Hand-over after the visit. The customer is a floor-care brand that sells only online. It wants a household robot that vacuums and mops in one run, 300,000 a year. Every unit travels by parcel with its battery fitted, so it must survive a 0.8 m drop in its carton, and the battery must stay under 100 Wh and pass UN 38.3. Most returns of its present range are for wound-up hair, wet rugs, robots wedged under sofas and falls down stairs.

They ask for:
- at most 95 mm high and 370 mm long and wide, with everything that sticks out; under 3.8 kg
- 7 kPa suction, 40 W rated power, 2.2 hours of standard cleaning per charge
- at least 0.25 m/s, and over door sills 15 mm high
- dust collected to within 40 mm of a room's corner; room for 0.15 litres
- a mopped strip at least 200 mm wide, with dried stains scrubbed, not just wetted
- nothing wet touching a rug with 9 mm pile
- long hair kept under control; whatever picks up dirt comes out for cleaning without tools
- it finds its own way, stops at stairs, and feels a chair leg anywhere along its front half.

The dock exists and is fixed. The robot backs onto it. Charging pins: 42 mm apart, centred, 57 mm above the floor, 20 V, 0.65 A. Dust nozzle: 14 mm square, 24 mm to the robot's right of centre, 39 mm up. Infrared homing beam: 59 mm up. The dock also wets and washes the mopping cloth; its tray will be cut to suit ours.

Our shop and regular suppliers cover what a small-appliance maker usually has: die casting, circuit boards, extrusion, blow moulding, presswork, plastics and rubber moulding, springs, machining, textiles, sintered parts, painting, and bought motors, cells and sensors.

The designer's answer:

**Three heights: sofa, sill and pile**

The brief turns on 95 mm above, 15 mm below and 9 mm of carpet. I budget 3.3 kg, plus 0.15 kg of dust and water, so 34 N. The worst drive case is both wheels against a sill with nothing else carrying: 17 N each. A 70 mm tyre meets a 15 mm edge with a lever of √(35² − 20²) = 28.7 mm, so it needs 0.49 N m. In the parcel, 0.8 m stopped in 20 mm of foam is 40 g.

How it finds its way sets the height. A spinning range finder in a turret takes about 20 mm, which leaves a 75 mm body. Mine is 84, and 85 at the bumper. Losing 9 mm over the bin's floor costs some 60 ml of its 0.17 litres, and the turret is what strikes the sofa's edge. I take a fixed point laser in the nose, a wall sensor and wheel encoders; the main board also carries an inertial sensor. It maps more slowly; that is the price.

The body is round, 330 mm long. The roller and drive wheels share the middle, the caster is in front and the mops are behind. The bin lies over the roller and steps down behind it. A bin that pulls out rearward would cut through the dock's pins and nozzle, so it lifts out under a magnetic lid. A blower 23 mm tall can't go above or below the bin, so it stands behind, over the mops. Four cells in a flat row need 72 mm, and the caster's well and the roller's bay are 71 mm apart before walls. Two by two they need 38 mm, and the main board fits above them.

**Scrubbing, and keeping rugs dry**

A towed cloth rubs at travelling speed, 0.3 m/s. Two pads of 119 mm at 180 rpm rub at 0.8 m/s at their mean radius of 42 mm, so I choose pads. They span 235 mm, and their square-cut rims press into each other by 3 mm, which is meant to close the dry stripe between them but costs some torque. I estimate 3 N on each pad: 3 × 0.042 × 0.6 = 0.08 N m, against 0.1 rated. A flat 520 motor drives each through 48:1.

Each pad hangs on a hexagon spindle that slides in its output gear. A small gearmotor swings a 12 mm lever under a collar and lifts the pad 10.4 mm. That takes 5.2 N × 12 mm = 0.062 N m, against 0.1. From its lowest position the lever needs about a second, and the carpet sensor is only 175 mm ahead of the pads, so the controller stops the robot at a rug's edge until the lift sensors see the pads up.

**Hair and dirt**

The roller carries four TPU blades and four bristle rows. Its module hinges 48 mm ahead and floats 5 mm up, with a rubber bellows to the bin. I allow 2 N of drag at the tips, 0.042 N m; the 385 motor gives 0.05 at 1,400 rpm through 6.2:1. At 0.05 N m the two idlers each put up to 21 N on a 3 mm pin: 1.7 MPa at 0.22 m/s, too much for dry acetal. They are oil-soaked sintered steel on hardened pins.

For hair, a comb hangs in the roof. When the roller reverses, a one-way clutch and a slipping rubber ring swing it 1.5 mm into the bristles; running forward, a spring parks it. Its teeth cover 100 of the 139 mm, so the ends still gather hair.

The side brush sweeps a 73 mm radius at 160 rpm. Its 0.04 N m gives 0.55 N at the tips. A magnet holds its 5 g on a square steel shaft, and a hand pulls it off. The square is 6 mm deep and the brush can sink only 2.2 mm on a level floor, so it can't drop off there. With the caster up on a 15 mm sill it could sink 14 mm, and the magnet alone holds it.

The blower's 55 mm wheel at 36,000 rpm has a tip speed of 104 m/s: 0.55 × 1.2 × 104² = 7.1 kPa.

**Wheels and balance**

Each wheel sits on a 50 mm arm that is also its gear case, with the 370 motor on the pivot so that its lead hardly moves. A fixed wheel would leave the floor when the belly, 10 mm up, rides on a sill; the arm drops 25 mm under a tension spring. The 65:1 train gives 82 rpm, 0.30 m/s, with 0.2 N m rated and 0.5 peak. At peak the last mesh carries 500 / 14.35 = 35 N, about 37 MPa in the acetal, for moments only. The bronze bush sees 17 / (6 × 10) = 0.3 MPa on average; the tyre's load acts 1.2 mm beyond its inboard end, so that edge sees several times as much.

Blower and mop drives sit behind the axle. A 0.275 kg steel bar round the caster's boss brings the estimated centre of mass from 5 to 15 mm ahead of it. At 45 mm height the robot, with its pads dry and lifted, then tips back at 3.3 m/s² instead of 1.1, and the caster keeps about 4 N. With all 0.15 kg of payload as water in the pads, 2.2 m/s² and 2.9 N remain. At 40 g the bar pulls 54 N on each of its two screws, which reach 7 mm into their posts.

**Making it**

At 300,000 a year most of the pieces we make are injection moulded. Shells, chassis and arms are PC-ABS, for the parcel; outer walls are mostly 3 mm, inner ones 2 to 3 and gear cases 1.6 to 1.8. Mop and side brush cases are glass-filled PA6, the bin clear PC, most gears acetal. Most walls and ribs lean 0.6 to 1°, and edges where mould halves meet along the pull 3.5°. Motor pinions are hobbed brass, most shafts headed steel, foam seals die cut. Motors, blower, battery pack, sensors, bushes and clutch are bought.

Leads run above the deck to keyed sockets on the main board, with slack at the wheel and roller pivots. The pack plugs in from below.

Gearboxes are built first. Caster, counterweight and drop sensors go onto the chassis, then roller module, wheels, mop drives, air path and main board. Top shell, bumper, battery and bottom cover close it. To clean the roller, the owner releases two latches and takes off the guard frame, pulls off the guard plate, slides the roller 6 mm and lowers it out. A new battery means taking off the roller's guard, the side brush and the pads, then 13 screws.

**Against the brief**

- Size: met, 85 high against 95, 330 long and 338 wide over the side brush against 370.
- Mass: met on the 3.3 kg budget, against 3.8.
- Suction: 7.1 kPa calculated, to be tested.
- Rated power: missed at full suction. Blower 35 W plus roller 7.3 W at its shaft is already 42 W, and easing the blower loses the 7 kPa. The customer must say whether 40 W may apply to standard cleaning only.
- Run time: to be tested. 14.4 V × 3.5 Ah = 50.4 Wh allows 22.9 W, and I estimate 21; cells of 3.2 Ah would allow 20.9 and leave no margin.
- Speed: met, 0.30 m/s against 0.25.
- Sills: to be tested. Torque is just enough, but the tyre also needs a grip of 28.7 / 20 = 1.4 on the edge. Plain rubber doesn't give that, so the tread's 1.8 mm blocks must hook it; if they slip, they must be made deeper. The caster's axle is only 11 mm up, so its rounded fork must slide over the edge. Lifted pads hang lower than 15 mm, and their square edges may rub or catch on a narrow sill.
- Corners: the side brush reaches to 29 mm, on the right side only; pick-up is to be tested.
- Dust: met, 0.17 litres up to the lid, against 0.15.
- Mopped width: met, 235 mm between the pads' outer edges, against 200. Cut square, each pad reaches 59.5 − 116/2 = 1.5 mm past the middle; edges rounded by 5 mm would leave 7 mm there that only the give of the pile could reach. Whether the pressed edges wipe the middle clean is to be tested, and so is stain removal.
- Dry rugs: to be tested. A level robot clears 9 mm pile by 1.4 mm, but each millimetre that the caster rides above the tyres lowers the pads' rear edge by 1.3. So 1.1 mm closes the gap, and the caster is lightly loaded: the controller therefore has rugs vacuumed first, on dry pads, and keeps off them once the pads are wet. Whether pads washed in the dock dry before the next run is still to be checked.
- One run: it takes a stop at the dock, to wet the pads after the rugs; how much floor one wetting mops is to be tested.
- Cleaning without tools: met for the roller, the pads, the bin with its filter and, as a magnet and not a screw holds it, for the side brush. Whether the magnet keeps the brush on over sills is to be tested, and so is hair control.
- Finding its way: to be tested.
- Stairs: missed in reverse, to be tested going forward. The front sensor looks 38 mm ahead of the trailing caster's contact, which asks for 1.2 m/s² of braking, and more once the sensor's delay is worked in, at 3 mm for each 10 ms; after reversing it is only 20 mm until the caster has swung round, so the controller holds the first 100 mm to 0.15 m/s, which asks for 0.6. Nothing looks down at the rear, so it may reverse only over floor it has just crossed. Backing onto the dock breaks that rule, so a fourth drop sensor must go in at the rear; its place has to be worked out.
- Chair legs: to be tested. The bumper, with 4 mm of travel and two light gates, ends 7 mm short of the middle at each side. There its rail still stands √(165² − 7²) = 164.9 mm out and the body behind it only 162, so a passing leg meets the bumper first; the test is whether so glancing a touch trips a gate. The pads stand 14 mm past the rear rim, unguarded.
- Wedging under sofas: to be tested. Going forward, a low edge meets the 85 mm bumper before the 84 mm body, but a frame that slopes or sags behind its edge could still trap it.
- Battery: 50 Wh against 100, met; UN 38.3 to be tested.
- Carton drop: to be tested. Lid, pads and side brush are held only by magnets, so the packing must hold them.
- Dock: met for position; contacts, dust port and the receivers' windows stand at the given places. The seal at the nozzle is to be tested.

**Open points**

None of this is in the model below yet.
- Holding up its release: rear drop sensor, the power question.
- Still to be drawn: the circuit boards' parts, with their sockets and the dock receivers.

design.py (build123d, millimetres) builds the pieces and their assembly, and ends with product, the parts list, where each made piece names the folder of its shop programs. Its other words: bodies: what moves as one, the first standing still; joins: how the copies of a body hold; joints: a tree, each at 0 in the pose drawn; stops: copies that meet at the end of a range; couples: gears, screws, belts and cables; followers: pushed along until they touch; rolls: how it runs on the floor; springs: their two ends; cables: drawn only; order: each copy with the way it comes from, and how far; show: about six seconds of the product at work; along: threaded on before the wire is fixed; bends: pressed aside as the other moves; limbs: a latch, tab or flap that bends as part of its piece; yearly: how many are made in a year; spec: the ratings, loads, sizes and flows of such a product; drives: what moves each axis; tools: tool points with their payload. Part 1 of 5:

FILE: design.py
"""Slim robot vacuum and mop. Forward is -y, the robot's left is +x."""
import math
from functools import cache

from build123d import *

LEFT, RIGHT = SIDES = (1, -1)
SHELL, WALL, THIN = 3, 2.5, 1.8          # outer shells; inner walls; gear cases
DRAFT, RIB_DRAFT = 1.0, 0.6
SHUT_OFF = 3.5                           # lean of an edge along which a mould's halves meet
COVE = 1                                 # inside corners of walls
PLAY = 0.3                               # between mouldings

# Body
R_BODY, R_FRONT, HEIGHT = 162, 150, 85
Z_BELLY, Z_RIM, Z_SEAM, Z_CREASE, Z_TOP = 10, 22, 24.4, 62, 84
Z_UNDER, Z_DECK, Z_SKIRT = 26, 29, 50
RIB_PITCH, RIB_T, Z_RIBS = (12, 24), 1.8, (16, 34)
SHOULDER, CROWN, SHOULDER_ANGLE, CREASE_ANGLE = 21, 135, 75, 8
NOTCH = (149.5, -10), (162, 1.5)
R_COVER, R_BELLY, BELLY_ARC, RAMP = 156.7, 117, 62, (20, 45.5)
DISH, R_DISH = (-91, -81), 35
LABEL = (-53.5, 53.5, -96, -38)
VENT_ROWS, VENT_PITCH, Z_VENT, VENT_H = 7, 3.85, 37.3, 1.8
VENT_GROUPS = (27.5, 45.5), (50, 59)
PANEL_X, Z_PANEL = 66, 67.5
DOCK_ANGLE, DOCK_W, Z_DOCK = 17.5, 30, (52.5, 65)
X_CONTACT, Y_CONTACT, Z_CONTACT, CONTACT_W, CONTACT_H, CONTACT_T = 21, 159.4, 57, 8, 9.2, 0.4
CONTACT_WEB, CONTACT_BEND = 3.2, 1.2
R_LID, Y_LID, Z_LID = 110, -55, 81.5
LID_MAGNETS = [(s * x, y) for s in SIDES for x, y in ((84, -42), (46, 88))]
BUTTONS, BUTTON_D = [(0, -76), (0, -94)], 12
KEY_LAMPS = [(x, y + 3.3) for x, y in BUTTONS]
BUTTON_POSTS, Z_BUTTON_BOARD = [(s * 22, -85) for s in SIDES], 74.1
TOWERS, Z_TOWER = [(s * x, y) for s in SIDES for x, y in ((88, -110), (146, 22), (76, 33))] + [(-86, 122)], 68
COVER_SCREWS = [(s * x, y) for s in SIDES for x, y in ((49.7, -129.5), (116.5, -74.7), (149.7, 4.5), (87, 44))] + [
    (-62.4, -46), (45, -32.3), (0, 55), (-122, 91), (119.3, 82.3)]
DEEP_SCREW, BUMPER_GUIDES = (0, 138), [at for at in COVER_SCREWS if at[1] < -100]
PILOT, CLEAR, SMALL_PILOT, SMALL_CLEAR = 2.3, 3.3, 1.75, 2.5  # for thread-forming screws 2.9 and 2.2
BOSS, SMALL_BOSS = 6.2, 5

# Bumper
Y_BUMPER, R_RAIL, R_BUMPER, R_BUMPER_IN, R_LIP, BUMP = -3, 165, 163, 159, 143, 4
Z_STRIP, Z_SLIDE, Z_RAIL, Z_WINDOW = 25.7, 22.8, 30, 72
BUMPER_END = (163.5, -10), (140, -22.5)
BUMPER_SWEEP, BUMPER_HEEL = [(158, -12.9), (155, -19), (149, -29), (138, -34)], (-15.5, 27.5)  # the rounded top of each end, and its bevelled foot
BUMPER_LAND = (-10, 73), (-20.5, 80.4), (-33, 86)  # (y, z): a land where each end's top would run out to a feather edge
STRIP_SCREWS = [(s * 157 * math.sin(math.radians(a)), Y_BUMPER - 157 * math.cos(math.radians(a))) for s in SIDES for a in (16, 56, 81)]
FRONT_NOTCH, SIDE_NOTCH = (-14.7, 14.7, 8.2), (-15.5, 19, 8.7)  # in the strip, from the middle of a drop sensor: both ends, and outward
LEVER_PIVOT, LEVER_TIP_ANGLE, Z_LEVER = (42, -113), 33.5, 37
U_LEVER_SPRING, U_FLAG, LEVER_SPRING, GATE_EAR = 36, 24, 12, 10

# Sensors
DROP_SENSORS = [((0, -150.3), 0), ((131, -65.5), -114), ((-131, -65.5), -66)]  # centre, heading
DROP_L, DROP_W, DROP_EAR, Z_DROP, Z_DROP_SEAT = 27, 7.6, 18.5, 18, 35
DROP_DIVIDER, DROP_PANE, X_DROP_EYE, X_DROP_SOCKET = 1.2, 1.2, 8, 10
CARPET, CARPET_D, Z_CARPET = (-29.4, -132.5), 12, 12.5
LASER, LASER_EARS, Z_LASER = (0, -137), 19, 55
WALL_SENSOR, Z_WALL_SENSOR, BIN_SENSOR, Z_BIN_SENSOR = (-141.5, -34), 40, (30, -15), 65.5
SPEAKER, SPEAKER_D = (-133, 60), 20

PINION, FIRST_WHEEL, FIRST_PINION = (0.5, 11, 0.3), (0.5, 48, -0.3), (0.6, 12, 0.3)
SECOND_WHEEL, SECOND_PINION, WHEEL_GEAR = (0.6, 48, -0.3), (0.7, 11, 0.3), (0.7, 41, -0.3)
MIDDLE_WHEEL, MIDDLE_PINION = (0.6, 38, -0.3), (0.7, 12, 0.3)
MOP_GEAR, BRUSH_GEAR = (0.7, 42, -0.3), (0.7, 36, -0.3)
ROLLER_WHEEL, ROLLER_PINION = (0.5, 68, -0.3), (0.6, 17, 0)
IDLER = ROLLER_GEAR = ROLLER_PINION
BACKLASH, GEAR_L, GEAR_FACE, OUTPUT_FACE, PINION_L = 0.06, 8.5, 3.2, 4.5, 5
PIN, PIN_SEAT, PIN_BORE, SHAFT, SQUARE, SQUARE_L, BUSH_D = 2, 1.98, 2.2, 6, 4.4, 6, 9
AXLE_L, BRUSH_SHAFT_L, STUB_L, STUB_HEAD, GEAR_SEAT, GEAR_SEAT_L = 21.5, 28, 14.8, (8, 1.2), 4, 4.9
IDLER_PIN, IDLER_HEAD, IDLER_PIN_L, IDLER_KNURL, IDLER_FACE = 3, (4.6, 0.7), 11, (2.6, 4.5), 4
COMB_SHAFT, COMB_SHAFT_L, FREEWHEEL = 3, 30, (6.5, 6)  # HF0306 one-way needle clutch
MOTOR_HOLES, MOTOR_NOSE, MOTOR_SHAFT_L, MOTOR_WALL, SPOT_FACE = 17, 6.4, 7.6, 1.5, 5.4
ROLLER_HOLES, ROLLER_NOSE, ROLLER_SHAFT = 16, 10, 2.3  # the face of a size 385 motor
BUSH_PRESS = 0.08                        # every bush is also shut in at both ends

# Wheels
TRACK, R_TYRE, TYRE_W, TREAD, TREAD_BLOCKS, R_HUB = 217, 35, 16, 1.8, 20, 30
Y_AXLE, Z_PIVOT, WHEEL_DROP = 6.5, 34, 25
X_ARM, ARM_SEAM, ARM_W, R_SLEEVE, SLEEVE_L, TRUNNION = 117.3, 4.7, 14.6, 14.1, 24, 7
X_WELL, X_ARM_WELL, Y_WELL, Y_ARM_WELL, Z_ARM_ROOF, WELL_WALL = (98.6, 118), 132.7, (-59.3, 43.5), 26, 58.5, 2.4
WHEEL_OPENING = [(98.4, -35.3, 2), (134, -35.3, 2), (134.5, -1.5), (130.7, 21.5, 2), (118.7, 21.5), (118.7, 40.7, 2), (98.4, 40.7, 2)]
HOUSING_SCREWS, Z_HOUSING_EARS = [(108, -65.2), (138.6, -16), (124, 37)], Z_PIVOT + 2.1
Y_SPRING_POST, HORN, HORN_T, R_HORN = 24, (-6.6, 32.4), 4.4, 2.5
X_SWITCH, SWITCH_REACH, SWITCH_SIZE, SWITCH_H, CAM_H = 112, 7, (5.8, 12.8), 6.5, 14.5
CAM_L = X_ARM - X_WELL[0] - 0.4          # the cam ends just short of the housing's drafted wall
TYRE_KEYS, TYRE_LIP, HUB_RIM = 12, 1.6, 6.3

# Caster
Y_CASTER, R_CASTER_WELL, R_CASTER, CASTER_W, TRAIL = -121.7, 21.5, 11, 21, 9
STEM, Z_STEM, Z_CASTER_SEAT, Z_CASTER_TOP = 5, (24, 48), 32, 45

# Roller and guard
# On a hard floor the blades and the rear lip just touch, and the bristles bend by 1 mm.
Y_ROLLER, Z_ROLLER, R_CORE, R_BLADE, R_BRISTLE, R_GROOVE = -1, 20, 9.5, 20, 21, 6.5
X_ROLLER, CORE_HALF, ROW_HALF, VEE, ROLLER_TURN, ROWS, TUFTS = 6.5, 71, 69.5, 4.4, 11.5, 4, 27
ROLLER_TAPER = [(51.5, 0), (59.5, 4.6), (66, 6.6), (ROW_HALF, 6.6)]  # clears the mouth's corners
X_CHAMBER, Y_CHAMBER, Z_FRAME, Z_ROOF, Z_HUMP = (-69.6, 85.6), (-23.5, 20.5), 15, 42, 49.7
FRAME_PIVOT, X_FRAME_ARMS, FLOAT, SINK = (-49, 21), (-46, 62), 6, 1.2  # degrees up and down from a level floor
OUTLET, SPIGOT, THROAT_HOLE, COMB_SWING, COMB_L = (-20, 36, 4, 17), 1.8, 5.5, 65, 8.4
GUARD, GUARD_PLATE, Z_SKID = (-85, 96.2, -27.7, 38.7), (-69, 85, -22, 26.3), 4.2
MOUTH = [(-46, -16), (62, -16), (78.4, -0.7), (78.4, 15.5), (-63.2, 15.5), (-63.2, -0.7)]
LATCHES, Y_LATCH, GUARD_SLOTS, SLOT_PITCH, END_SLOT = (-68.5, 77.8), -33, 16, 7.4, 9.6
CORE_WINDOWS = (20.5, 38)                # beside each blade, from the middle
LIP_X, LIP_SCREWS = (-66, 81.5), [(-60.3 + k * 45.4, 22.8) for k in range(4)]
PATCHES, PATCH = [(-42, 21), (57.5, 21)], (20, 5.5)
SNAPS, Z_SNAP = (-17.2, 14), 19

# Side brush and mops
BRUSH, BRUSH_TURN, R_BRUSH_HUB, R_BRUSH_ARM, R_BRUSH, BRUSH_SLOPE = (-100.5, -89), 28, 13.5, 39, 73, 11
TUFT_BEND = 3.6                          # how far the floor bends the tufts up
BRUSH_AIM, Z_BRUSH_CASE = 8, 29.5
MOP, R_PAD, R_DISC, R_MOP_BOSS, PAD_T, MOP_LIFT = (58, 101.5), 59.5, 54, 17, 9, 10.4
MOP_AIM, Z_MOP_CASE, CASE_H, SPINDLE, Z_SPINDLE = -35, 34.5, 15.8, 6, (15, 58.8)
LIFT_AXIS, LIFT_ARM, V_LIFT, U_LIFT_SENSOR = (19, 62.5), 12, 11.3, -16

BATTERY, BATTERY_SIZE, Z_BATTERY = (7, -74), (72, 38, 38), 14.5
PLUG_BAY, Z_PLUG_BAY = (43, 79, -90, -63), 36  # room for two fingers beside the pack
PACK_SOCKET, PACK_EARS, Z_PACK_SOCKET, Z_PACK_EARS, Z_PACK_PLUG, PACK_PITCH = (65, -76.5), 9, (30, 47), 44, 23.5, 3
# The counterweight offsets blower and mop drives: with the pads lifted the caster still carries 4 N.
WEIGHT, WEIGHT_H, WEIGHT_POSTS = (-22, 36, -133, -98), 20, [(-15, -106), (29, -124)]
BOARD = [(-33, -117, 3), (70, -117, 3), (95, -92, 3), (95, -49, 3), (-33, -49, 3)]
BOARD_POSTS, Z_BOARD = [(-27, -111), (-27, -59), (40, -59), (88, -72), (56, -103)], 59
SOCKETS = {name: ((x, BOARD[3][1]), 90) for name, x in (  # mouth, heading
    ("left wheel", 83.5), ("left mop", 67), ("battery", 53), ("bin", 40), ("blower", 25.5), ("dock", 11), ("dock sensors", -0.5), ("roller", -12))}
SOCKETS |= {name: ((x, BOARD[0][1]), -90) for name, x in (
    ("right wheel", -13.5), ("right mop", 3), ("side brush", 14.5), ("right sensors", 27.6), ("front sensors", 42.3), ("laser", 53.9), ("speaker", 63))}
SOCKETS["left sensors"] = ((BOARD[2][0], -83), 0)
TOP_SOCKETS = {"buttons": (53, -93.6), "lift sensors": (76, -77)}
BIN_X, BIN_Y, Y_BIN_STEP, Z_BIN, Z_BIN_STEP, Z_BIN_RIM, BIN_WALL = 59, (-5, 71), 27.8, 34.3, 59.6, 73.3, 2
WELL_X, WELL_Y, Z_HOOD, Z_WELL = 62.7, (-7, 72.6), 56.1, 78.7
Z_CATCH, X_WEDGE, Z_DUCT_FOOT = 62.5, 45, Z_DECK + 1
BIN_PORTS, Z_PORT = ((-31, -17), (-8, 26)), (38, 47.5)
FILTER, Y_FILTER, FILTER_FRAME, FILTER_SEAL = (-12, 56), (53, 63), 4, 3
DUCT_X, Z_DUCT, DUCT_SCREW = (-35, 30), 50.5, (21, 84)
BLOWER, R_BLOWER, Z_BLOWER, BLOWER_EARS, Z_BLOWER_POST = (5, 108), 31, 52.6, (75, 215, 315), 59
R_EXHAUST, Z_EXHAUST, EXHAUST_POSTS = 144, 66.5, [(74, 118.5), (140, 53)]


def polar(r, angle, at=(0, 0)):
    return (at[0] + r * math.cos(math.radians(angle)), at[1] + r * math.sin(math.radians(angle)))


def heading(a, b):
    return math.degrees(math.atan2(b[1] - a[1], b[0] - a[0]))


def lean(height, draft=DRAFT):
    return height * math.tan(math.radians(draft))


def centres(a, b):
    return a[0] * (a[1] + b[1]) / 2


def tip(gear):
    return gear[0] * (gear[1] / 2 + 1 + gear[2])


def spot(place, x, y):
    return tuple((place * Pos(x, y)).position)[:2]


# Wheel arm, along its own x from the pivot
ARM_FIRST = polar(centres(PINION, FIRST_WHEEL), 15)
ARM_SECOND = polar(centres(FIRST_PINION, SECOND_WHEEL), -3, ARM_FIRST)
ARM_L = ARM_SECOND[0] + math.sqrt(centres(SECOND_PINION, WHEEL_GEAR) ** 2 - ARM_SECOND[1] ** 2)
ARM_LUGS = [(-9.5, 0), (18, 21.3), (ARM_L + 9, 17.4)]
ARM_RISE = math.degrees(math.asin((R_TYRE - Z_PIVOT) / ARM_L))
ARM_SWING = ARM_RISE + math.degrees(math.asin((Z_PIVOT - R_TYRE + WHEEL_DROP) / ARM_L))
Y_PIVOT = Y_AXLE - polar(ARM_L, ARM_RISE)[0]
ARM_AT = {s: Plane((s * X_ARM, Y_PIVOT, Z_PIVOT), (0, *polar(1, ARM_RISE)), (s, 0, 0)).location for s in SIDES}

# Roller gearbox, seen from outside
BOX = Plane((X_CHAMBER[0], 0, 0), (0, -1, 0), (-1, 0, 0))
BOX_OUT = (-Y_ROLLER, Z_ROLLER)
# With two idlers the first gear turns against the roller: in reverse, both its drag and the bristles press the comb on its stop.
BOX_AIM, BOX_KNEE = 66, 30
BOX_IDLERS = [polar(centres(ROLLER_GEAR, IDLER), BOX_AIM, BOX_OUT)]
BOX_IDLERS += [polar(centres(IDLER, IDLER), BOX_AIM + BOX_KNEE, BOX_IDLERS[0])]
BOX_FIRST = polar(centres(IDLER, ROLLER_PINION), BOX_AIM - BOX_KNEE, BOX_IDLERS[1])
BOX_MOTOR = polar(centres(ROLLER_WHEEL, PINION), 50, BOX_FIRST)
BOX_LUGS = [polar(21.9, -44, BOX_FIRST), polar(15.6, 135, BOX_MOTOR), polar(13, 145, BOX_OUT)]
BOX_FLOOR, BOX_DEPTH, Z_BOX_FOOT = 2.4, 12.4, 12.7
Y_COMB, Z_COMB = -BOX_FIRST[0], BOX_FIRST[1]


def stations(output):
    """Output, middle gear, first gear and motor along an upright gear case."""
    middle = centres(output, MIDDLE_PINION)
    first = middle + centres(MIDDLE_WHEEL, FIRST_PINION)
    return [(u, 0) for u in (0, middle, first, first + centres(FIRST_WHEEL, PINION))]


BRUSH_AT = Location((*BRUSH, Z_BRUSH_CASE), BRUSH_AIM)
MOP_AT = {s: Location((s * MOP[0], MOP[1], Z_MOP_CASE), 90 - s * (90 - MOP_AIM)) for s in SIDES}
BRUSH_EARS, BRUSH_LUGS = [(20, 19.6), (58, 16.5), (36, -19.2)], [(20, -17.4), (5, 17.6), (34, 17.1)]
MOP_EARS, MOP_LUGS = [(-8, 20.4), (-8, -20.4), (69, 0)], [(-19.8, 0), (36, 17.7), (36, -17.7)]
CLAMP_SCREWS = [(LIFT_AXIS[0] + s * 10.4, v) for s, v in ((1, -11.5), (-1, -11.5), (1, 5.5))]
DROP_AT = [Location((*at, 0), turn) for at, turn in DROP_SENSORS]
LEVER_TIP = polar(R_BUMPER_IN - lean(Z_LEVER - Z_STRIP + 3, 1.4) - 3.05, LEVER_TIP_ANGLE - 90, (0, Y_BUMPER))
LEVER_L = math.dist(LEVER_PIVOT, LEVER_TIP)
LEVER_AT = {s: Location((s * LEVER_PIVOT[0], LEVER_PIVOT[1], 0), 90 - s * (90 - heading(LEVER_PIVOT, LEVER_TIP))) for s in SIDES}
DOCK_AT = {s: Rot(0, 0, -s * DOCK_ANGLE) for s in SIDES}
PIVOT_SCREWS = [(x + s * 5.6, FRAME_PIVOT[0] - 7.5) for x, s in zip(X_FRAME_ARMS, (-1, 1))]
FRONT = Plane.XZ                         # its normal points forward


# ---------------------------------------------------------------- sketches and features
class Via(tuple):
    """A point that an arc passes through."""


def figure(*corners):
    """A closed outline through corners (x, y); a third number rounds that corner."""
    path = []
    for k, c in enumerate(corners):
        if len(c) == 3 and c[2] > 0:
            p = Vector(c[:2])
            a, b = ((Vector(n[:2]) - p).normalized() for n in (corners[k - 1], corners[(k + 1) % len(corners)]))
            half = math.radians(a.get_angle(b)) / 2
            back, sag = c[2] / math.tan(half), c[2] / math.sin(half) - c[2]
            path += [tuple(p + a * back), Via(p + (a + b).normalized() * sag), tuple(p + b * back)]
        else:
            path.append(c if isinstance(c, Via) else tuple(c[:2]))
    edges = []
    for k, p in enumerate(path):
        before, after = path[k - 1], path[(k + 1) % len(path)]
        if isinstance(p, Via):
            edges.append(Edge.make_three_point_arc(before, tuple(p), after))
        elif not isinstance(after, Via) and (Vector(p) - Vector(after)).length > 1e-5:
            edges.append(Edge.make_line(p, after))
    face = Face(Wire(edges))
    return face if face.normal_at().Z > 0 else -face


def rect(x0, x1, y0, y1, r=0, grow=0):
    (x0, x1), (y0, y1) = sorted((x0, x1)), sorted((y0, y1))
    return figure((x0 - grow, y0 - grow, r), (x1 + grow, y0 - grow, r), (x1 + grow, y1 + grow, r), (x0 - grow, y1 + grow, r))


def oblong(at, w, h, r=0):
    return rect(at[0] - w / 2, at[0] + w / 2, at[1] - h / 2, at[1] + h / 2, r)


def disc(r, at=(0, 0)):
    return Face(Wire.make_circle(r, Plane((*at, 0))))


def discs(d, places):
    return [disc(d / 2, at) for at in places]


def hexagon(flats):
    return figure(*[polar(flats / math.sqrt(3), 60 * k) for k in range(6)])


def link(a, ra, b, rb):
    """Two circles and their tangents."""
    way, spread = heading(a, b), math.degrees(math.acos((ra - rb) / math.dist(a, b)))
    return figure(polar(ra, way + spread, a), Via(polar(ra, way + 180, a)), polar(ra, way - spread, a),
                  polar(rb, way - spread, b), Via(polar(rb, way, b)), polar(rb, way + spread, b))


def sector(r0, r1, a0, a1):
    mid = (a0 + a1) / 2
    return figure(polar(r0, a0), polar(r1, a0), Via(polar(r1, mid)), polar(r1, a1), polar(r0, a1), Via(polar(r0, mid)))


def merged(*faces, less=()):
    shape = Sketch() + list(faces)
    return (shape - list(less) if less else shape).face()


def both(corners):
    """An outline on the left, and its mirror image on the right."""
    return [figure(*[(s * c[0], *c[1:]) for c in corners]) for s in SIDES]


def drafted(face, z0, z1, draft=DRAFT, plane=Plane.XY):
    """The outline at z0, drawn to z1 and narrowing by the draft."""
    way = math.copysign(1, z1 - z0)
    body = Solid.extrude(Pos(0, 0, z0) * face, (0, 0, z1 - z0))
    if draft:
        walls = [f for f in body.faces() if abs(f.normal_at().Z) < 0.5]
        body = body.draft(walls, Plane((0, 0, z0), z_dir=(0, 0, way)), draft)
    return body if plane is Plane.XY else plane.location * body


def creases(body):
    """The edges at which two faces meet at more than 45 degrees."""
    rims = [(f, f.edges()) for f in body.faces()]
    slopes = lambda edge: [f.normal_at(edge @ 0.5) for f, edges in rims if edge in edges]
    return [e for e in body.edges() if len(slopes(e)) == 2 and Vector.get_angle(*slopes(e)) > 45]


def rounded(face, z0, z1, r=COVE, draft=DRAFT, plane=Plane.XY):
    """Drafted, with the edge of its far end rounded."""
    body = drafted(face, z0, z1, draft)
    return plane.location * body.fillet(r, body.faces().sort_by(Axis.Z)[-1 if z1 > z0 else 0].edges())


def coved(face, z0, z1, r=COVE, draft=DRAFT):
    """Drafted, with a fillet round its root."""
    ground = drafted(rect(-200, 200, -200, 200), z0, 2 * z0 - z1, 0)
    body = drafted(face, z0, z1, draft) + ground
    root = next(wire for f in body.faces() for wire in f.inner_wires())
    return (body.fillet(r, root.edges()) - ground).solid()


def stepped(face, top, step, floor, y, r, draft=DRAFT):
    """A tub's body from its outline at the top: shallow ahead of y, deep behind it, and its lower edges rounded."""
    riser = lambda z: (y + lean(top - z, draft), z)
    side = figure((-200, step), (*riser(step), COVE), (*riser(floor), r + COVE), (200, floor), (200, top + 1), (-200, top + 1))
    body = drafted(face, top, floor - 1, draft) & across(side, -200, 200)
    return body.fillet(r, [e for e in creases(body) if e.center().Z < top - 1])


def pad(faces, z0, z1, draft=DRAFT, plane=Plane.XY, mode=Mode.ADD):
    add([drafted(f, z0, z1, draft, plane) for f in (faces if isinstance(faces, list) else [faces])], mode=mode)


def pocket(faces, z0, z1, draft=DRAFT, plane=Plane.XY):
    pad(faces, z0, z1, draft, plane, Mode.SUBTRACT)


def holes(d, places, z0, z1, plane=Plane.XY):
    pocket(discs(d, places), z0, z1, 0, plane)


def cut(*bodies):
    add(list(bodies), mode=Mode.SUBTRACT)


def spun(*corners, at=(0, 0)):
    """A body of revolution about z from its half section (r, z)."""
    return Pos(*at) * Solid.revolve(Plane.XZ.location * figure(*corners), 360, Axis.Z)


def across(face, x0, x1):
    """A section (y, z) drawn along x."""
    return drafted(face, x0, x1, 0, Plane.YZ)


def mirrored(part, plane):
    with BuildPart() as other:
        mirror(part, plane)
    return other.part


def ring(bore, outside, height):
    """A plain ring on z = 0: a bush, washer or coil spring."""
    with BuildPart() as part:
        Cylinder(outside / 2, height, align=(Align.CENTER, Align.CENTER, Align.MIN))
        Hole(bore / 2)
    return part.part


# ---------------------------------------------------------------- skin
def plan(inset=0, rear=175):
    """The body from above: the small front, the two notches, and the rear out to a given radius."""
    way = heading(*NOTCH)
    start = polar(inset, way + 90, NOTCH[0])
    wedge = [start, polar(60, way, start), (200, 200)]
    back = figure(*wedge, *[(-x, y) for x, y in wedge[::-1]]) & disc(rear)
    return merged(disc(R_FRONT - inset), back.face())


@cache
def belly(lift=0):
    """All that lies above the underside, raised by lift."""
    centre, r = (R_BELLY, Z_BELLY - 0.1 + BELLY_ARC), BELLY_ARC - lift
    bowl = spun((0, centre[1] - r), polar(r, -90, centre), Via(polar(r, -74, centre)), polar(r, -58, centre),
                (160, Z_RIM + 0.6 + lift * 1.06), (160, 40), (0, 40))
    shift = lift * 0.22
    ramp = figure((-170, Z_BELLY + lift), (RAMP[0] - shift, Z_BELLY + lift, 25 - lift), (RAMP[1] - shift, Z_RIM + lift, 8 + lift),
                  (170, Z_RIM + lift), (170, 39), (-170, 39))
    dish = spun((0, 5), (R_DISH + 2, 5), (R_DISH + 2, Z_BELLY - 0.5 + lift), (R_DISH - 11, Z_BELLY + 2.5 + lift, 25), (0, Z_BELLY + 2.5 + lift), at=DISH)
    return ((bowl & across(ramp, -170, 170)) - dish).solid()


@cache
def seat(at):
    """Height of a cover screw's seat: its head just sinks in."""
    rim = [belly().find_intersection_points(Axis((*polar(3, a, at), 0), (0, 0, 1)))[0][0].Z for a in range(0, 360, 60)]
    return round(min(max(rim) + 2.2, Z_UNDER - 1.7), 1)


@cache
def dome(inset=0):
    """The outside of the top shell, or its inside; the shoulder leaves the wall in a crease."""
    knee = (R_BODY - lean(Z_CREASE - Z_SEAM) - polar(SHOULDER, CREASE_ANGLE)[0], Z_TOP - CROWN + polar(CROWN - SHOULDER, SHOULDER_ANGLE)[1])
    crown = polar(SHOULDER - CROWN, SHOULDER_ANGLE, knee)
    r, big, foot = SHOULDER - inset, CROWN - inset, Z_SEAM - inset
    body = spun((0, foot), (R_BODY - inset + lean(inset), foot), polar(r, CREASE_ANGLE, knee), Via(polar(r, 40, knee)), polar(r, SHOULDER_ANGLE, knee),
                Via(polar(big, 83, crown)), polar(big, 90, crown), (0, Z_TOP - inset))
    return (body & drafted(plan(inset), 20, 90)).solid()


def drop_windows(grow=0):
    """The three drop sensor windows from below."""
    return [at * oblong((0, 0), DROP_L + 2 * grow, DROP_W + 2 * grow, 1.5 + grow) for at in DROP_AT]


def latch_dishes(grow=0):
    return [link((x, Y_LATCH), 9.5 + grow, (x, GUARD[2] + 4), 9.5 + grow) & rect(-200, 200, -60, GUARD[2] + 1) for x in LATCHES]


def latch_surrounds():
    return [drafted(f.face(), 17, 5, -SHUT_OFF) for f in latch_dishes(1.4)]


def cover_room():
    """All above the bottom cover's skin; it is thinner behind the wheels, for balance, and ends under the bumper."""
    steps = ((RAMP[1] + 4, 200, Z_RIM + 2), (-200, NOTCH[0][1], Z_SLIDE - 0.15), (-200, NOTCH[1][1] + 1, Z_SEAM - 0.2))
    return [belly(SHELL)] + [drafted(rect(-200, 200, y0, y1), z, 50, 0) for y0, y1, z in steps]


def make_bottom_cover():
    scallops = discs(20, [(x, y + 1.5) for x, y in STRIP_SCREWS if abs(x) < 100]) + discs(20, [(x, y) for x, y in STRIP_SCREWS if abs(x) > 150])
    outline = merged(plan(0, R_COVER), less=scallops + drop_windows(1))
    wells = both([(GUARD[1] + PLAY, -26), (105, -26), (105, 25), (120.8, 25), (120.8, 43.6, 3), (GUARD[1] + PLAY, 43.6, 3)])
    tyre_way = (disc(ARM_L + R_TYRE + 0.5, (Y_PIVOT, Z_PIVOT)) & rect(30, 50, 15, 30)).face()
    arm_way = figure((WHEEL_OPENING[0][1], 14.4), (-30, 14.4), (-30, 20), (WHEEL_OPENING[0][1] - 5.6, 20))
    finger = rect(GUARD[0] - 10.4, GUARD[0] + 3, -6.3, 7.5, 2.5)
    with BuildPart() as cover:
        add(belly())
        cut(*cover_room())
        add([(drafted(f, 5, Z_UNDER - PLAY, RIB_DRAFT) & belly(1)).solid() for f in wells + [disc(R_CASTER_WELL + 2.3, (0, Y_CASTER))]])
        fillet(cover.edges(Select.NEW).filter_by_position(Axis.Y, -R_FRONT, Y_CASTER + R_CASTER_WELL + 3), WALL / 2)
        inside = [drafted(disc(4.7, at), 5, seat(at) + 1.7) for at in COVER_SCREWS] + [drafted(disc(5.8, at), 5, Z_SLIDE - 0.15) for at in BUMPER_GUIDES]
        inside += latch_surrounds() + [drafted(rect(GUARD[0] - 12.4, GUARD[0], -8.3, 9.5, 4), 5, 14.5)]
        add([(b & belly(1)).solid() for b in inside])
        pad(outline, 5, 30, 0, mode=Mode.INTERSECT)
        pocket(both(WHEEL_OPENING), 30, 9, RIB_DRAFT)
        pocket([rect(*GUARD, 1.5, PLAY), disc(R_CASTER_WELL, (0, Y_CASTER)), disc(R_BRUSH_HUB + 1, BRUSH), disc(CARPET_D / 2 + 0.5, CARPET), disc(4, DEEP_SCREW)]
               + discs(2 * R_MOP_BOSS + 1.5, [(s * MOP[0], MOP[1]) for s in SIDES]), 9, 30, RIB_DRAFT)
        cut(*[across(tyre_way, s * (TRACK / 2 - 9), s * (TRACK / 2 + 9)) for s in SIDES])
        cut(*[across(arm_way, s * X_ARM, s * (X_ARM + ARM_W + 0.6)) for s in SIDES])
        pocket([f.face() for f in latch_dishes()], 9, 15)
        pocket([rect(x - 8.2, x + 8.2, Y_LATCH - 0.5, GUARD[2] + 1) for x in LATCHES], 9, 20, 0)
        pocket(finger, 9, 12.5)
        pocket(rect(*LABEL, 4), 9, Z_BELLY + 0.5, 0)
        cut(*[drafted(disc(3.2, at), 9, seat(at)) for at in COVER_SCREWS], *[drafted(disc(BOSS / 2 + PLAY, at), seat(at) + 1.7, 30, -DRAFT) for at in BUMPER_GUIDES])
        holes(CLEAR, COVER_SCREWS, 9, 30)
        pad([rect(x - 6, x + 6, GUARD[2] - 2.5, GUARD[2] + 1.5) for x in (-30, 25)], Z_BELLY + 2.1, Z_BELLY + 3.9, 0)  # guard rests
    return cover.part


@cache
def vent_slots(side):
    """The slots of one side; they widen outward."""
    slots = []
    for a0, a1 in VENT_GROUPS:
        y0, y1 = polar(R_BODY, a0)[1], polar(R_BODY, a1)[1]
        group = drafted(figure((side * 60, y0 + 0.9), (side * 170, y0 - 0.4), (side * 170, y1 + 0.8), (side * 60, y1 - 0.4)), Z_VENT - 3, Z_CREASE, 0)
        for z in (Z_VENT + k * VENT_PITCH for k in range(VENT_ROWS)):
            slots.append((spun((157, z - VENT_H / 2 + 0.15), (163, z - VENT_H / 2), (163, z + VENT_H / 2), (157, z + VENT_H / 2 - 0.15)) & group).solid())
    return slots


def panel_outline(foot):
    x = PANEL_X + lean(Z_PANEL - foot, SHUT_OFF)
    return figure((-x, foot), (x, foot), (PANEL_X, Z_PANEL, 3), (-PANEL_X, Z_PANEL, 3))


def lid_outline(grow=0):
    return merged(disc(R_LID + grow), less=[rect(-200, 200, -200, Y_LID - grow)])


def lid_notch(grow=0):  # a fingertip gets under the lid here
    return oblong((0, R_LID + 4), 30 + 2 * grow, 16 + 2 * grow, 4 + grow)


def notch_edges(builder, y):
    """The upright edge just behind y in each side notch."""
    return builder.edges().filter_by_position(Axis.Z, Z_DECK, Z_CREASE - 5).filter_by_position(Axis.Y, y, y + 2)


@cache
def shell_room():
    z = 76.1                             # where the front wall meets the roof
    r = R_FRONT - SHELL - lean(z - 20)
    cove = spun((r + 0.3, z - 4), (r - 0.1, z, SHELL / 2), (r - 4, z + 2), (r + 2, z + 2), (r + 2, z - 4))
    with BuildPart() as room:
        add(dome(SHELL))
        fillet(notch_edges(room, NOTCH[1][1]), SHELL / 2)
        cut(cove & drafted(rect(-170, 170, -170, NOTCH[0][1]), Z_CREASE, Z_TOP, 0))
        pocket([lid_outline(WALL), lid_notch(WALL)], Z_TOP, Z_LID - WALL)
    return room.part


def shell_openings():
    """Behind the bumper, for the laser, and for the rear panel."""
    step, ledge = NOTCH[0][1] + 1, Z_DECK + 0.2
    front = figure((-200, 20), (step + lean(ledge - 20, SHUT_OFF), 20), (step, ledge), (-23, ledge), (-23 - lean(Z_SKIRT - ledge, SHUT_OFF), Z_SKIRT, 3), (-200, Z_SKIRT))
    foot = 25 + lean(30, SHUT_OFF)
    laser = figure((-foot, 40), (foot, 40), (25, 70, 3), (-25, 70, 3))
    return [across(front, -200, 200), drafted(laser, 140, 200, 0, FRONT), drafted(panel_outline(20), -135, -200, 0, FRONT)]


def make_top_shell():
    with BuildPart() as shell:
        add(dome())
        fillet(notch_edges(shell, NOTCH[0][1]), SHELL / 2)
        cut(shell_room())
        add([(drafted(disc(BOSS / 2, at), Z_TOWER, Z_TOP, -DRAFT) & dome(1)).solid() for at in TOWERS])
        pad(discs(5.4, BUTTON_POSTS), Z_LID + 0.5, Z_BUTTON_BOARD, RIB_DRAFT)
        ribs = [rect(-w, w, y - 0.8, y + 0.8) for w, y in ((86, -122), (130, -66))] + [rect(s * 36 - 0.8, s * 36 + 0.8, -144, Y_LID - 1.5) for s in SIDES]
        add([(drafted(f, Z_TOP, 75.5, RIB_DRAFT) & dome(1)).solid() for f in ribs])
        pocket(lid_outline(PLAY), Z_TOP + 1, Z_LID)
        pocket(lid_notch(), Z_TOP + 1, Z_LID - 1.2)
        pocket([rect(-WELL_X - 1, WELL_X + 1, WELL_Y[0] - 1, WELL_Y[1] + 2.5, 6)] + discs(BUTTON_D + 0.6, BUTTONS), Z_TOP + 1, Z_LID - WALL - 1, 0)
        holes(6.1, LID_MAGNETS, Z_LID - 1, Z_TOP)
        holes(PILOT, TOWERS, Z_TOWER, Z_TOWER + 8.2)
        holes(SMALL_PILOT, BUTTON_POSTS, Z_BUTTON_BOARD, Z_LID)
        cut(*shell_openings())
        cut(*vent_slots(LEFT), *vent_slots(RIGHT))
    return shell.part


def make_lid():
    with BuildPart() as lid:
        extrude(Pos(0, 0, Z_LID) * lid_outline(), Z_TOP - Z_LID)
        fillet(lid.edges().filter_by(Axis.Z).filter_by_position(Axis.Y, Y_LID - 1, Y_LID + 1), 3)
        chamfer(lid.faces().sort_by(Axis.Z)[-1].edges(), 0.5)
        holes(6.1, LID_MAGNETS, Z_LID, Z_LID + 1)
    return lid.part


Z_KEY_TABS = Z_TOP - SHELL - 2.2


def make_button_pad():
    z_tab = Z_KEY_TABS
    with BuildPart() as keys:
        pad(discs(8.6, BUTTON_POSTS), z_tab, Z_TOP - SHELL, 0)
        pad(discs(8.6, BUTTON_POSTS), z_tab, Z_BUTTON_BOARD)
        y = BUTTON_POSTS[0][1]
        pad([rect(-22, 22, y - 1.2, y + 1.2)] + [rect(s * 20.5, s * 23.5, y, at[1] + s * 2) for s, at in zip(SIDES, BUTTONS)], z_tab, z_tab + 2, 0)
        pad([rect(0, s * 22, at[1] - 2, at[1] + 2) for s, at in zip(SIDES, BUTTONS)], z_tab, z_tab + 1.1, 0)
        add([spun((0, z_tab), (BUTTON_D / 2, z_tab), (BUTTON_D / 2 - 0.1, Z_TOP, 0.6), (0, Z_TOP), at=at) for at in BUTTONS])
        pocket(discs(BUTTON_D - 3, BUTTONS), z_tab, Z_TOP - 1.6)
        pad(discs(2.6, BUTTONS), Z_TOP - 1.6, Z_BUTTON_BOARD + 2.2)
        pocket(discs(5.7, BUTTON_POSTS), Z_LID, Z_BUTTON_BOARD, RIB_DRAFT)
        holes(1.4, KEY_LAMPS, Z_TOP - 1.6, Z_TOP)
    return keys.part


@cache
def bumper_skin(inset=0):
    r = R_BUMPER - inset
    return spun((0, Z_STRIP), (r, Z_STRIP), (r - 1, 64), Via((r - 3.7, 76.3)), (r - 10.3, HEIGHT), (0, HEIGHT), at=(0, Y_BUMPER))


@cache
def bumper_room():
    r = R_BUMPER_IN
    return spun((0, 20), (r + lean(Z_STRIP - 20, 1.4), 20), (r - lean(72 - Z_STRIP, 1.4), 72), Via((155.6, 77.2)), (152, HEIGHT - 2.9, 4),
                (R_LIP, HEIGHT - 1.6), (R_LIP - 0.2, HEIGHT + 1), (0, HEIGHT + 1), at=(0, Y_BUMPER))


def bumper_plan(swept=False):
    far, (start, middle, end, inner) = polar(25, heading(*BUMPER_END[::-1]), BUMPER_END[0]), BUMPER_SWEEP
    half = [*([inner, end, Via(middle), start] if swept else [BUMPER_END[1]]), far, (far[0], -180)]
    return figure(*half, *[type(c)((-c[0], c[1])) for c in half[::-1]])


def bumper_heels():
    y, z = BUMPER_HEEL
    return across(figure((y, 0), (0, 0), (0, z), (BUMPER_END[0][1], z), (y, Z_RIM)), -200, 200)


def window_prism(shrink=0):
    """The window's outline from the side, narrowing rearward."""
    side = figure((-170, Z_RAIL + shrink), (-22 - shrink, Z_RAIL + 1.5 + shrink), (-22 - shrink, Z_WINDOW - 1.5 - shrink, 9), (-170, Z_WINDOW - shrink))
    return across(side, -175, 175)


def bumper_eyes():
    """Openings behind the window for the laser and the wall sensor."""
    return [drafted(rect(-24, 24, Z_LASER - 1, Z_LASER + 13, 3), 170, 150, DRAFT, FRONT),
            drafted(rect(-R_BUMPER, -149, Z_WALL_SENSOR - 1.5, Z_WALL_SENSOR + 9.5, 1), 75, 24, DRAFT, FRONT)]


def eye_land():
    """It takes the feather edge off the front of the wall sensor's opening."""
    return drafted(rect(-149.6, -147, Z_WALL_SENSOR - 0.4, Z_WALL_SENSOR + 8.4), 59.5, 52, -DRAFT, FRONT)


Z_BUMPER_BOSS = 33


def make_bumper():
    low, middle, high = BUMPER_LAND
    with BuildPart() as bumper:
        add(bumper_skin())
        add(spun((R_BUMPER - 2, Z_STRIP), (R_BUMPER + 0.1, Z_STRIP), (R_BUMPER + 0.2, 23), (R_RAIL - 0.8, 23), (R_RAIL, 24.2),
                 (R_RAIL - 0.1, Z_RAIL - 0.3), (R_BUMPER - 2, Z_RAIL - 0.3), at=(0, Y_BUMPER)))
        cut(bumper_room())
        bosses = [link(at, 2.6, polar(2.5, heading((0, Y_BUMPER), at), at), 3.2) for at in STRIP_SCREWS]
        add([(drafted(f, Z_STRIP, Z_BUMPER_BOSS + 3) & across(figure((-170, 20), (0, 20), (0, Z_BUMPER_BOSS - 1), (-170, Z_BUMPER_BOSS + 1)), -170, 170)
              ).solid() & bumper_skin(2.5) for f in bosses])
        cut((bumper_skin() - bumper_skin(2)) & window_prism())
        cut(*bumper_eyes(), eye_land(), bumper_heels(), across(figure(low, Via(middle), high, (0, high[1])), -170, 170))
        pad(bumper_plan(swept=True), 20, 90, RIB_DRAFT, mode=Mode.INTERSECT)
        holes(SMALL_PILOT, STRIP_SCREWS, Z_STRIP, Z_STRIP + 5.4)
    return bumper.part


def make_bumper_window():
    with BuildPart() as window:
        add(bumper_skin())
        cut(bumper_skin(2))
        add(window_prism(0.15), mode=Mode.INTERSECT)
    return window.part


def make_bumper_strip():
    """Struck on one side, the bumper turns about the other side's guide until it meets the chassis; the notches keep it off the drop sensors."""
    ears = [link((x, y - BUMP), 7, (x * 1.08, y - 12), 9) for x, y in BUMPER_GUIDES] + [link((x, y), 7, (x, y - BUMP), 7) for x, y in BUMPER_GUIDES]
    slots = [link((x, y), BOSS / 2 + 0.25, (x, y - BUMP), BOSS / 2 + 0.25) for x, y in BUMPER_GUIDES]
    notches = [at * rect(start, end, s * 9, -s * out, 1.9) for at, s, (start, end, out) in zip(DROP_AT, (1, -1, 1), (FRONT_NOTCH, SIDE_NOTCH, SIDE_NOTCH))]
    with BuildPart() as strip:
        pad(disc(R_BUMPER - PLAY, (0, Y_BUMPER)), Z_STRIP, Z_RIM)
        pocket(merged(disc(157), less=discs(7, STRIP_SCREWS)), Z_RIM, Z_SLIDE, 0)
        pocket([disc(146.5), disc(R_BRUSH_HUB + 6.5, BRUSH), disc(CARPET_D / 2 + 2.4, (CARPET[0], CARPET[1] - BUMP))], Z_RIM, Z_STRIP, 0)
        pad(ears, Z_STRIP, Z_SLIDE, 0)
        pad(bumper_plan(), Z_STRIP, Z_RIM, mode=Mode.INTERSECT)
        cut(bumper_heels())
        pocket(notches + slots, Z_RIM, Z_STRIP)
        holes(4.6, STRIP_SCREWS, Z_RIM, Z_RIM + 1.9)
        holes(SMALL_CLEAR, STRIP_SCREWS, Z_RIM, Z_STRIP)
    return strip.part


def dock_opening(shrink=0):
    """Opening for a dock sensor's lens, on the rear axis; it flares outward."""
    w = DOCK_W / 2 - shrink
    flare = drafted(figure((-w - 1.5, 165), (w + 1.5, 165), (w - 2.5, 155), (-w + 2.5, 155)), 40, 80, 0)
    return (flare & drafted(rect(-20, 20, Z_DOCK[0] + shrink, Z_DOCK[1] - shrink), -165, -150, 3, FRONT)).solid()


def lap_prism():
    """The outline of the rear panel's laps, which lie inside the top shell."""
    return drafted(rect(-PANEL_X - 4, PANEL_X + 4, Z_DECK + 0.2, Z_CREASE - 1), -135, -170, 0, FRONT)


def make_rear_panel():
    lap = (dome(SHELL + 0.2) - dome(SHELL + 1.7)) & lap_prism()
    tie = (dome(1) - dome(SHELL + 1)) & lap_prism()
    with BuildPart() as panel:
        add(dome())
        cut(dome(SHELL))
        add(tie.solids())
        pad(panel_outline(Z_SEAM), -135, -170, RIB_DRAFT, FRONT, Mode.INTERSECT)
        add(lap.solids())
        pocket(rect(-PANEL_X + 1.5, PANEL_X - 1.5, 20, 80), -120, -140, 0, FRONT)
        cut(dome(SHELL) & drafted(rect(-PANEL_X + 2, PANEL_X - 2, 20, 80), -135, -170, 0, FRONT))
        cut(*[at * dock_opening() for at in DOCK_AT.values()])
        pocket(rect(BIN_PORTS[0][0] - 1, BIN_PORTS[0][1] + 1, 31, Z_PORT[1], 3), -165, -150, DRAFT, FRONT)  # dust port
        web, spans = CONTACT_H / 2 - CONTACT_T - 0.05, [(s * X_CONTACT - CONTACT_W / 2 - 0.1, s * X_CONTACT + CONTACT_W / 2 + 0.1) for s in SIDES]
        cut(*[across(rect(150, 165, Z_CONTACT - web - 1.2, Z_CONTACT + web + 1.2), *span) for span in spans])
        front, back = Y_CONTACT, Y_CONTACT - CONTACT_WEB
        bridge = figure((back, Z_CONTACT - web, CONTACT_T), (front, Z_CONTACT - web, CONTACT_BEND), (front, Z_CONTACT + web, CONTACT_BEND), (back, Z_CONTACT + web, CONTACT_T))
        add([across(bridge, *span) for span in spans])
    return panel.part


Y_DOCK_BOARD, DOCK_PEGS = 152.4, [(s * 8.5, sum(Z_DOCK) / 2) for s in SIDES]


def make_dock_lens():
    with BuildPart() as lens:
        add(dome())
        cut(dome(SHELL))
        add(dock_opening(0.05), mode=Mode.INTERSECT)
        pad(discs(3.4, DOCK_PEGS), -159, -Y_DOCK_BOARD - 1, DRAFT, FRONT)
        pad(discs(1.94, DOCK_PEGS), -Y_DOCK_BOARD - 1, -Y_DOCK_BOARD + 0.6, 0, FRONT)
    return lens.part


# ---------------------------------------------------------------- chassis
def wheel_well(grow=0, r=0):
    """The room of the left wheel and its arm, from above."""
    (x0, x1), (y0, y1) = X_WELL, Y_WELL
    return [(x0 - grow, y0 - grow, r), (X_ARM_WELL + grow, y0 - grow, r), (X_ARM_WELL + grow, Y_ARM_WELL + grow, r),
            (x1 + grow, Y_ARM_WELL + grow, r), (x1 + grow, y1 + grow, r), (x0 - grow, y1 + grow, r)]


WELL_CORNER, Z_SENSOR_NOTCH = [(125.5, -70), (140, -70), (140, -50.7), (125.5, -50.7)], 42  # left open for the drop sensor


def sensor_notch(side):
    (x, _), _, (_, y), _ = WELL_CORNER
    return drafted(rect(side * x, side * 200, -200, y - 0.3), Z_SENSOR_NOTCH, Z_PIVOT, -SHUT_OFF)


def saddles(side, reach=0):
    """Seats of a wheel arm's sleeve and trunnion."""
    pivot = (Y_PIVOT, Z_PIVOT)
    return [across(disc(R_SLEEVE + 0.05, pivot), side * (93 - reach), side * 100), across(disc(TRUNNION / 2 + 0.15, pivot), side * 131, side * (137 + reach))]


@cache
def roller_bay():
    """The roller module's room. Its rear wall leans further where it passes through the sides of the bin's well."""
    (y0, y1), x0, x1 = Y_BAY, -86.2, 95.5
    room = drafted(figure((x0, -43), (-68, -43), (-68, -40.5), (-27, -40.5), (-27, y0), (x1, y0), (x1, y1), (x0, y1),
                          (x0, 1), (x0 - 6.6, 1), (x0 - 6.6, -20), (x0, -20)), Z_UNDER, Z_HOOD, RIB_DRAFT)
    room = room.fillet(COVE, room.edges().group_by(Axis.Z)[-1].sort_by(SortBy.LENGTH)[-2:])
    return (room - [drafted(rect(s * WELL_X, s * 110, y1, y1 + 9), Z_DECK, Z_HOOD + 1, -SHUT_OFF) for s in SIDES]).solid()


def bin_well():
    return rect(-WELL_X, WELL_X, *WELL_Y, 8, 3.1)


def hood_span():
    """All between the hood's two leaning ends."""
    return drafted(rect(*X_HOOD, -60, 20), Z_WELL, Z_UNDER, -SHUT_OFF)


def roller_hood():
    """It covers the roller ahead of the bin's well, and is open at both ends."""
    y, top = Y_BAY[0] - 2.6, Z_HOOD + WALL
    back = WELL_Y[0] - 3.1 + lean(top - Z_DECK, RIB_DRAFT)
    side = figure((y - 2, Z_UNDER + 1), (y - 2, Z_DECK), (y, Z_DECK, WALL / 2), (y + lean(top - Z_DECK, RIB_DRAFT), top, WALL), (back, top, WALL / 2),
                  (back + lean(2, RIB_DRAFT), top + 2), (back + 1, top + 2), (back + 1, Z_UNDER + 1))
    return across(side, -WELL_X, WELL_X) & hood_span()


def battery_bay(grow=0):
    (x, y), (long, wide, _) = BATTERY, BATTERY_SIZE
    return rect(x - long / 2 - 0.8, x + long / 2 + 8, y - wide / 2 - 0.8, y + wide / 2 + 0.8, 2 + grow, grow)


Z_BAY = Z_BATTERY + BATTERY_SIZE[2]
PACK_SCREWS, PACK_BODY = [(PACK_SOCKET[0], PACK_SOCKET[1] + s * PACK_EARS) for s in SIDES], (12, 7)
Z_WEIGHT_TOP = Z_DECK + WEIGHT_H
Y_BAY, X_HOOD = (-28.8, 24), (-22, 56)  # the roller's bay

Z_DUCT_TOWER, R_INSIDE = 40, R_BODY - SHELL - PLAY
GATE_AT = {s: LEVER_AT[s] * Pos(U_FLAG, s * 2.6) * Rot(0, 0, 90 - s * 90) for s in SIDES}
LASER_SCREWS = [(LASER[0] + s * LASER_EARS, LASER[1]) for s in SIDES]
WALL_SENSOR_AT, BIN_SENSOR_AT = Location((*WALL_SENSOR, Z_WALL_SENSOR), 90), Location((*BIN_SENSOR, Z_BIN_SENSOR), 0)
SENSOR_EAR, SENSOR_EYE = 10, 4.5


def rib_grid(region, pitch):
    lines = [k * pitch for k in range(-12, 13)]
    strips = [rect(v - RIB_T / 2, v + RIB_T / 2, -170, 170) for v in lines] + [rect(-170, 170, v - RIB_T / 2, v + RIB_T / 2) for v in lines]
    boxes = [f.bounding_box() for strip in strips for f in (Sketch() + strip & region).faces() if f.area > 14]
    return [rect(b.min.X, b.max.X, b.min.Y, b.max.Y) for b in boxes if min(b.size.X, b.size.Y) > RIB_T - 0.01]


def deck_ribs():
    """A grid of ribs under the front of the deck, and one on it wherever nothing stands."""
    wheels = both([(73, -66), (138, -66), (138, 49), (73, 49)])
    below = (Sketch() + disc(131)) - [rect(-170, 170, -47, 170), *wheels, disc(R_CASTER_WELL + 4.5, (0, Y_CASTER)), disc(10, CARPET), disc(17, BRUSH), battery_bay(1), rect(*PLUG_BAY, 0, 1),
                                     *discs(13, COVER_SCREWS), *discs(22, PIVOT_SCREWS), *discs(11, TOWERS), *discs(7, BOARD_POSTS),
                                     *[oblong((x, FRAME_PIVOT[0]), 19, 8) for x in X_FRAME_ARMS], *both([(36, -140), (66, -140), (66, -117), (36, -117)])]
    above = (Sketch() + plan(8, R_INSIDE - 6)) - [rect(-170, 170, -170, -96), rect(-74, 74, -46, WELL_Y[1] + 2), *wheels, rect(DUCT_X[0] - 3, DUCT_X[1] + 7, 70, 170), rect(0, 170, 116, 170),
                                                 sector(R_EXHAUST - 3, 170, 20, 90), battery_bay(1), rect(*PLUG_BAY, 0, 1), link(BRUSH, 25, polar(50, BRUSH_AIM, BRUSH), 25), disc(SPEAKER_D / 2 + 2, SPEAKER),
                                                 *[disc(26, at) for at, _ in DROP_SENSORS], *[disc(R_MOP_BOSS + 3, (s * MOP[0], MOP[1])) for s in SIDES]]
    return [drafted(f, Z_UNDER, Z_RIBS[0], RIB_DRAFT) for f in rib_grid(below, RIB_PITCH[0])] + [drafted(f, Z_DECK, Z_RIBS[1], RIB_DRAFT) for f in rib_grid(above, RIB_PITCH[1])]
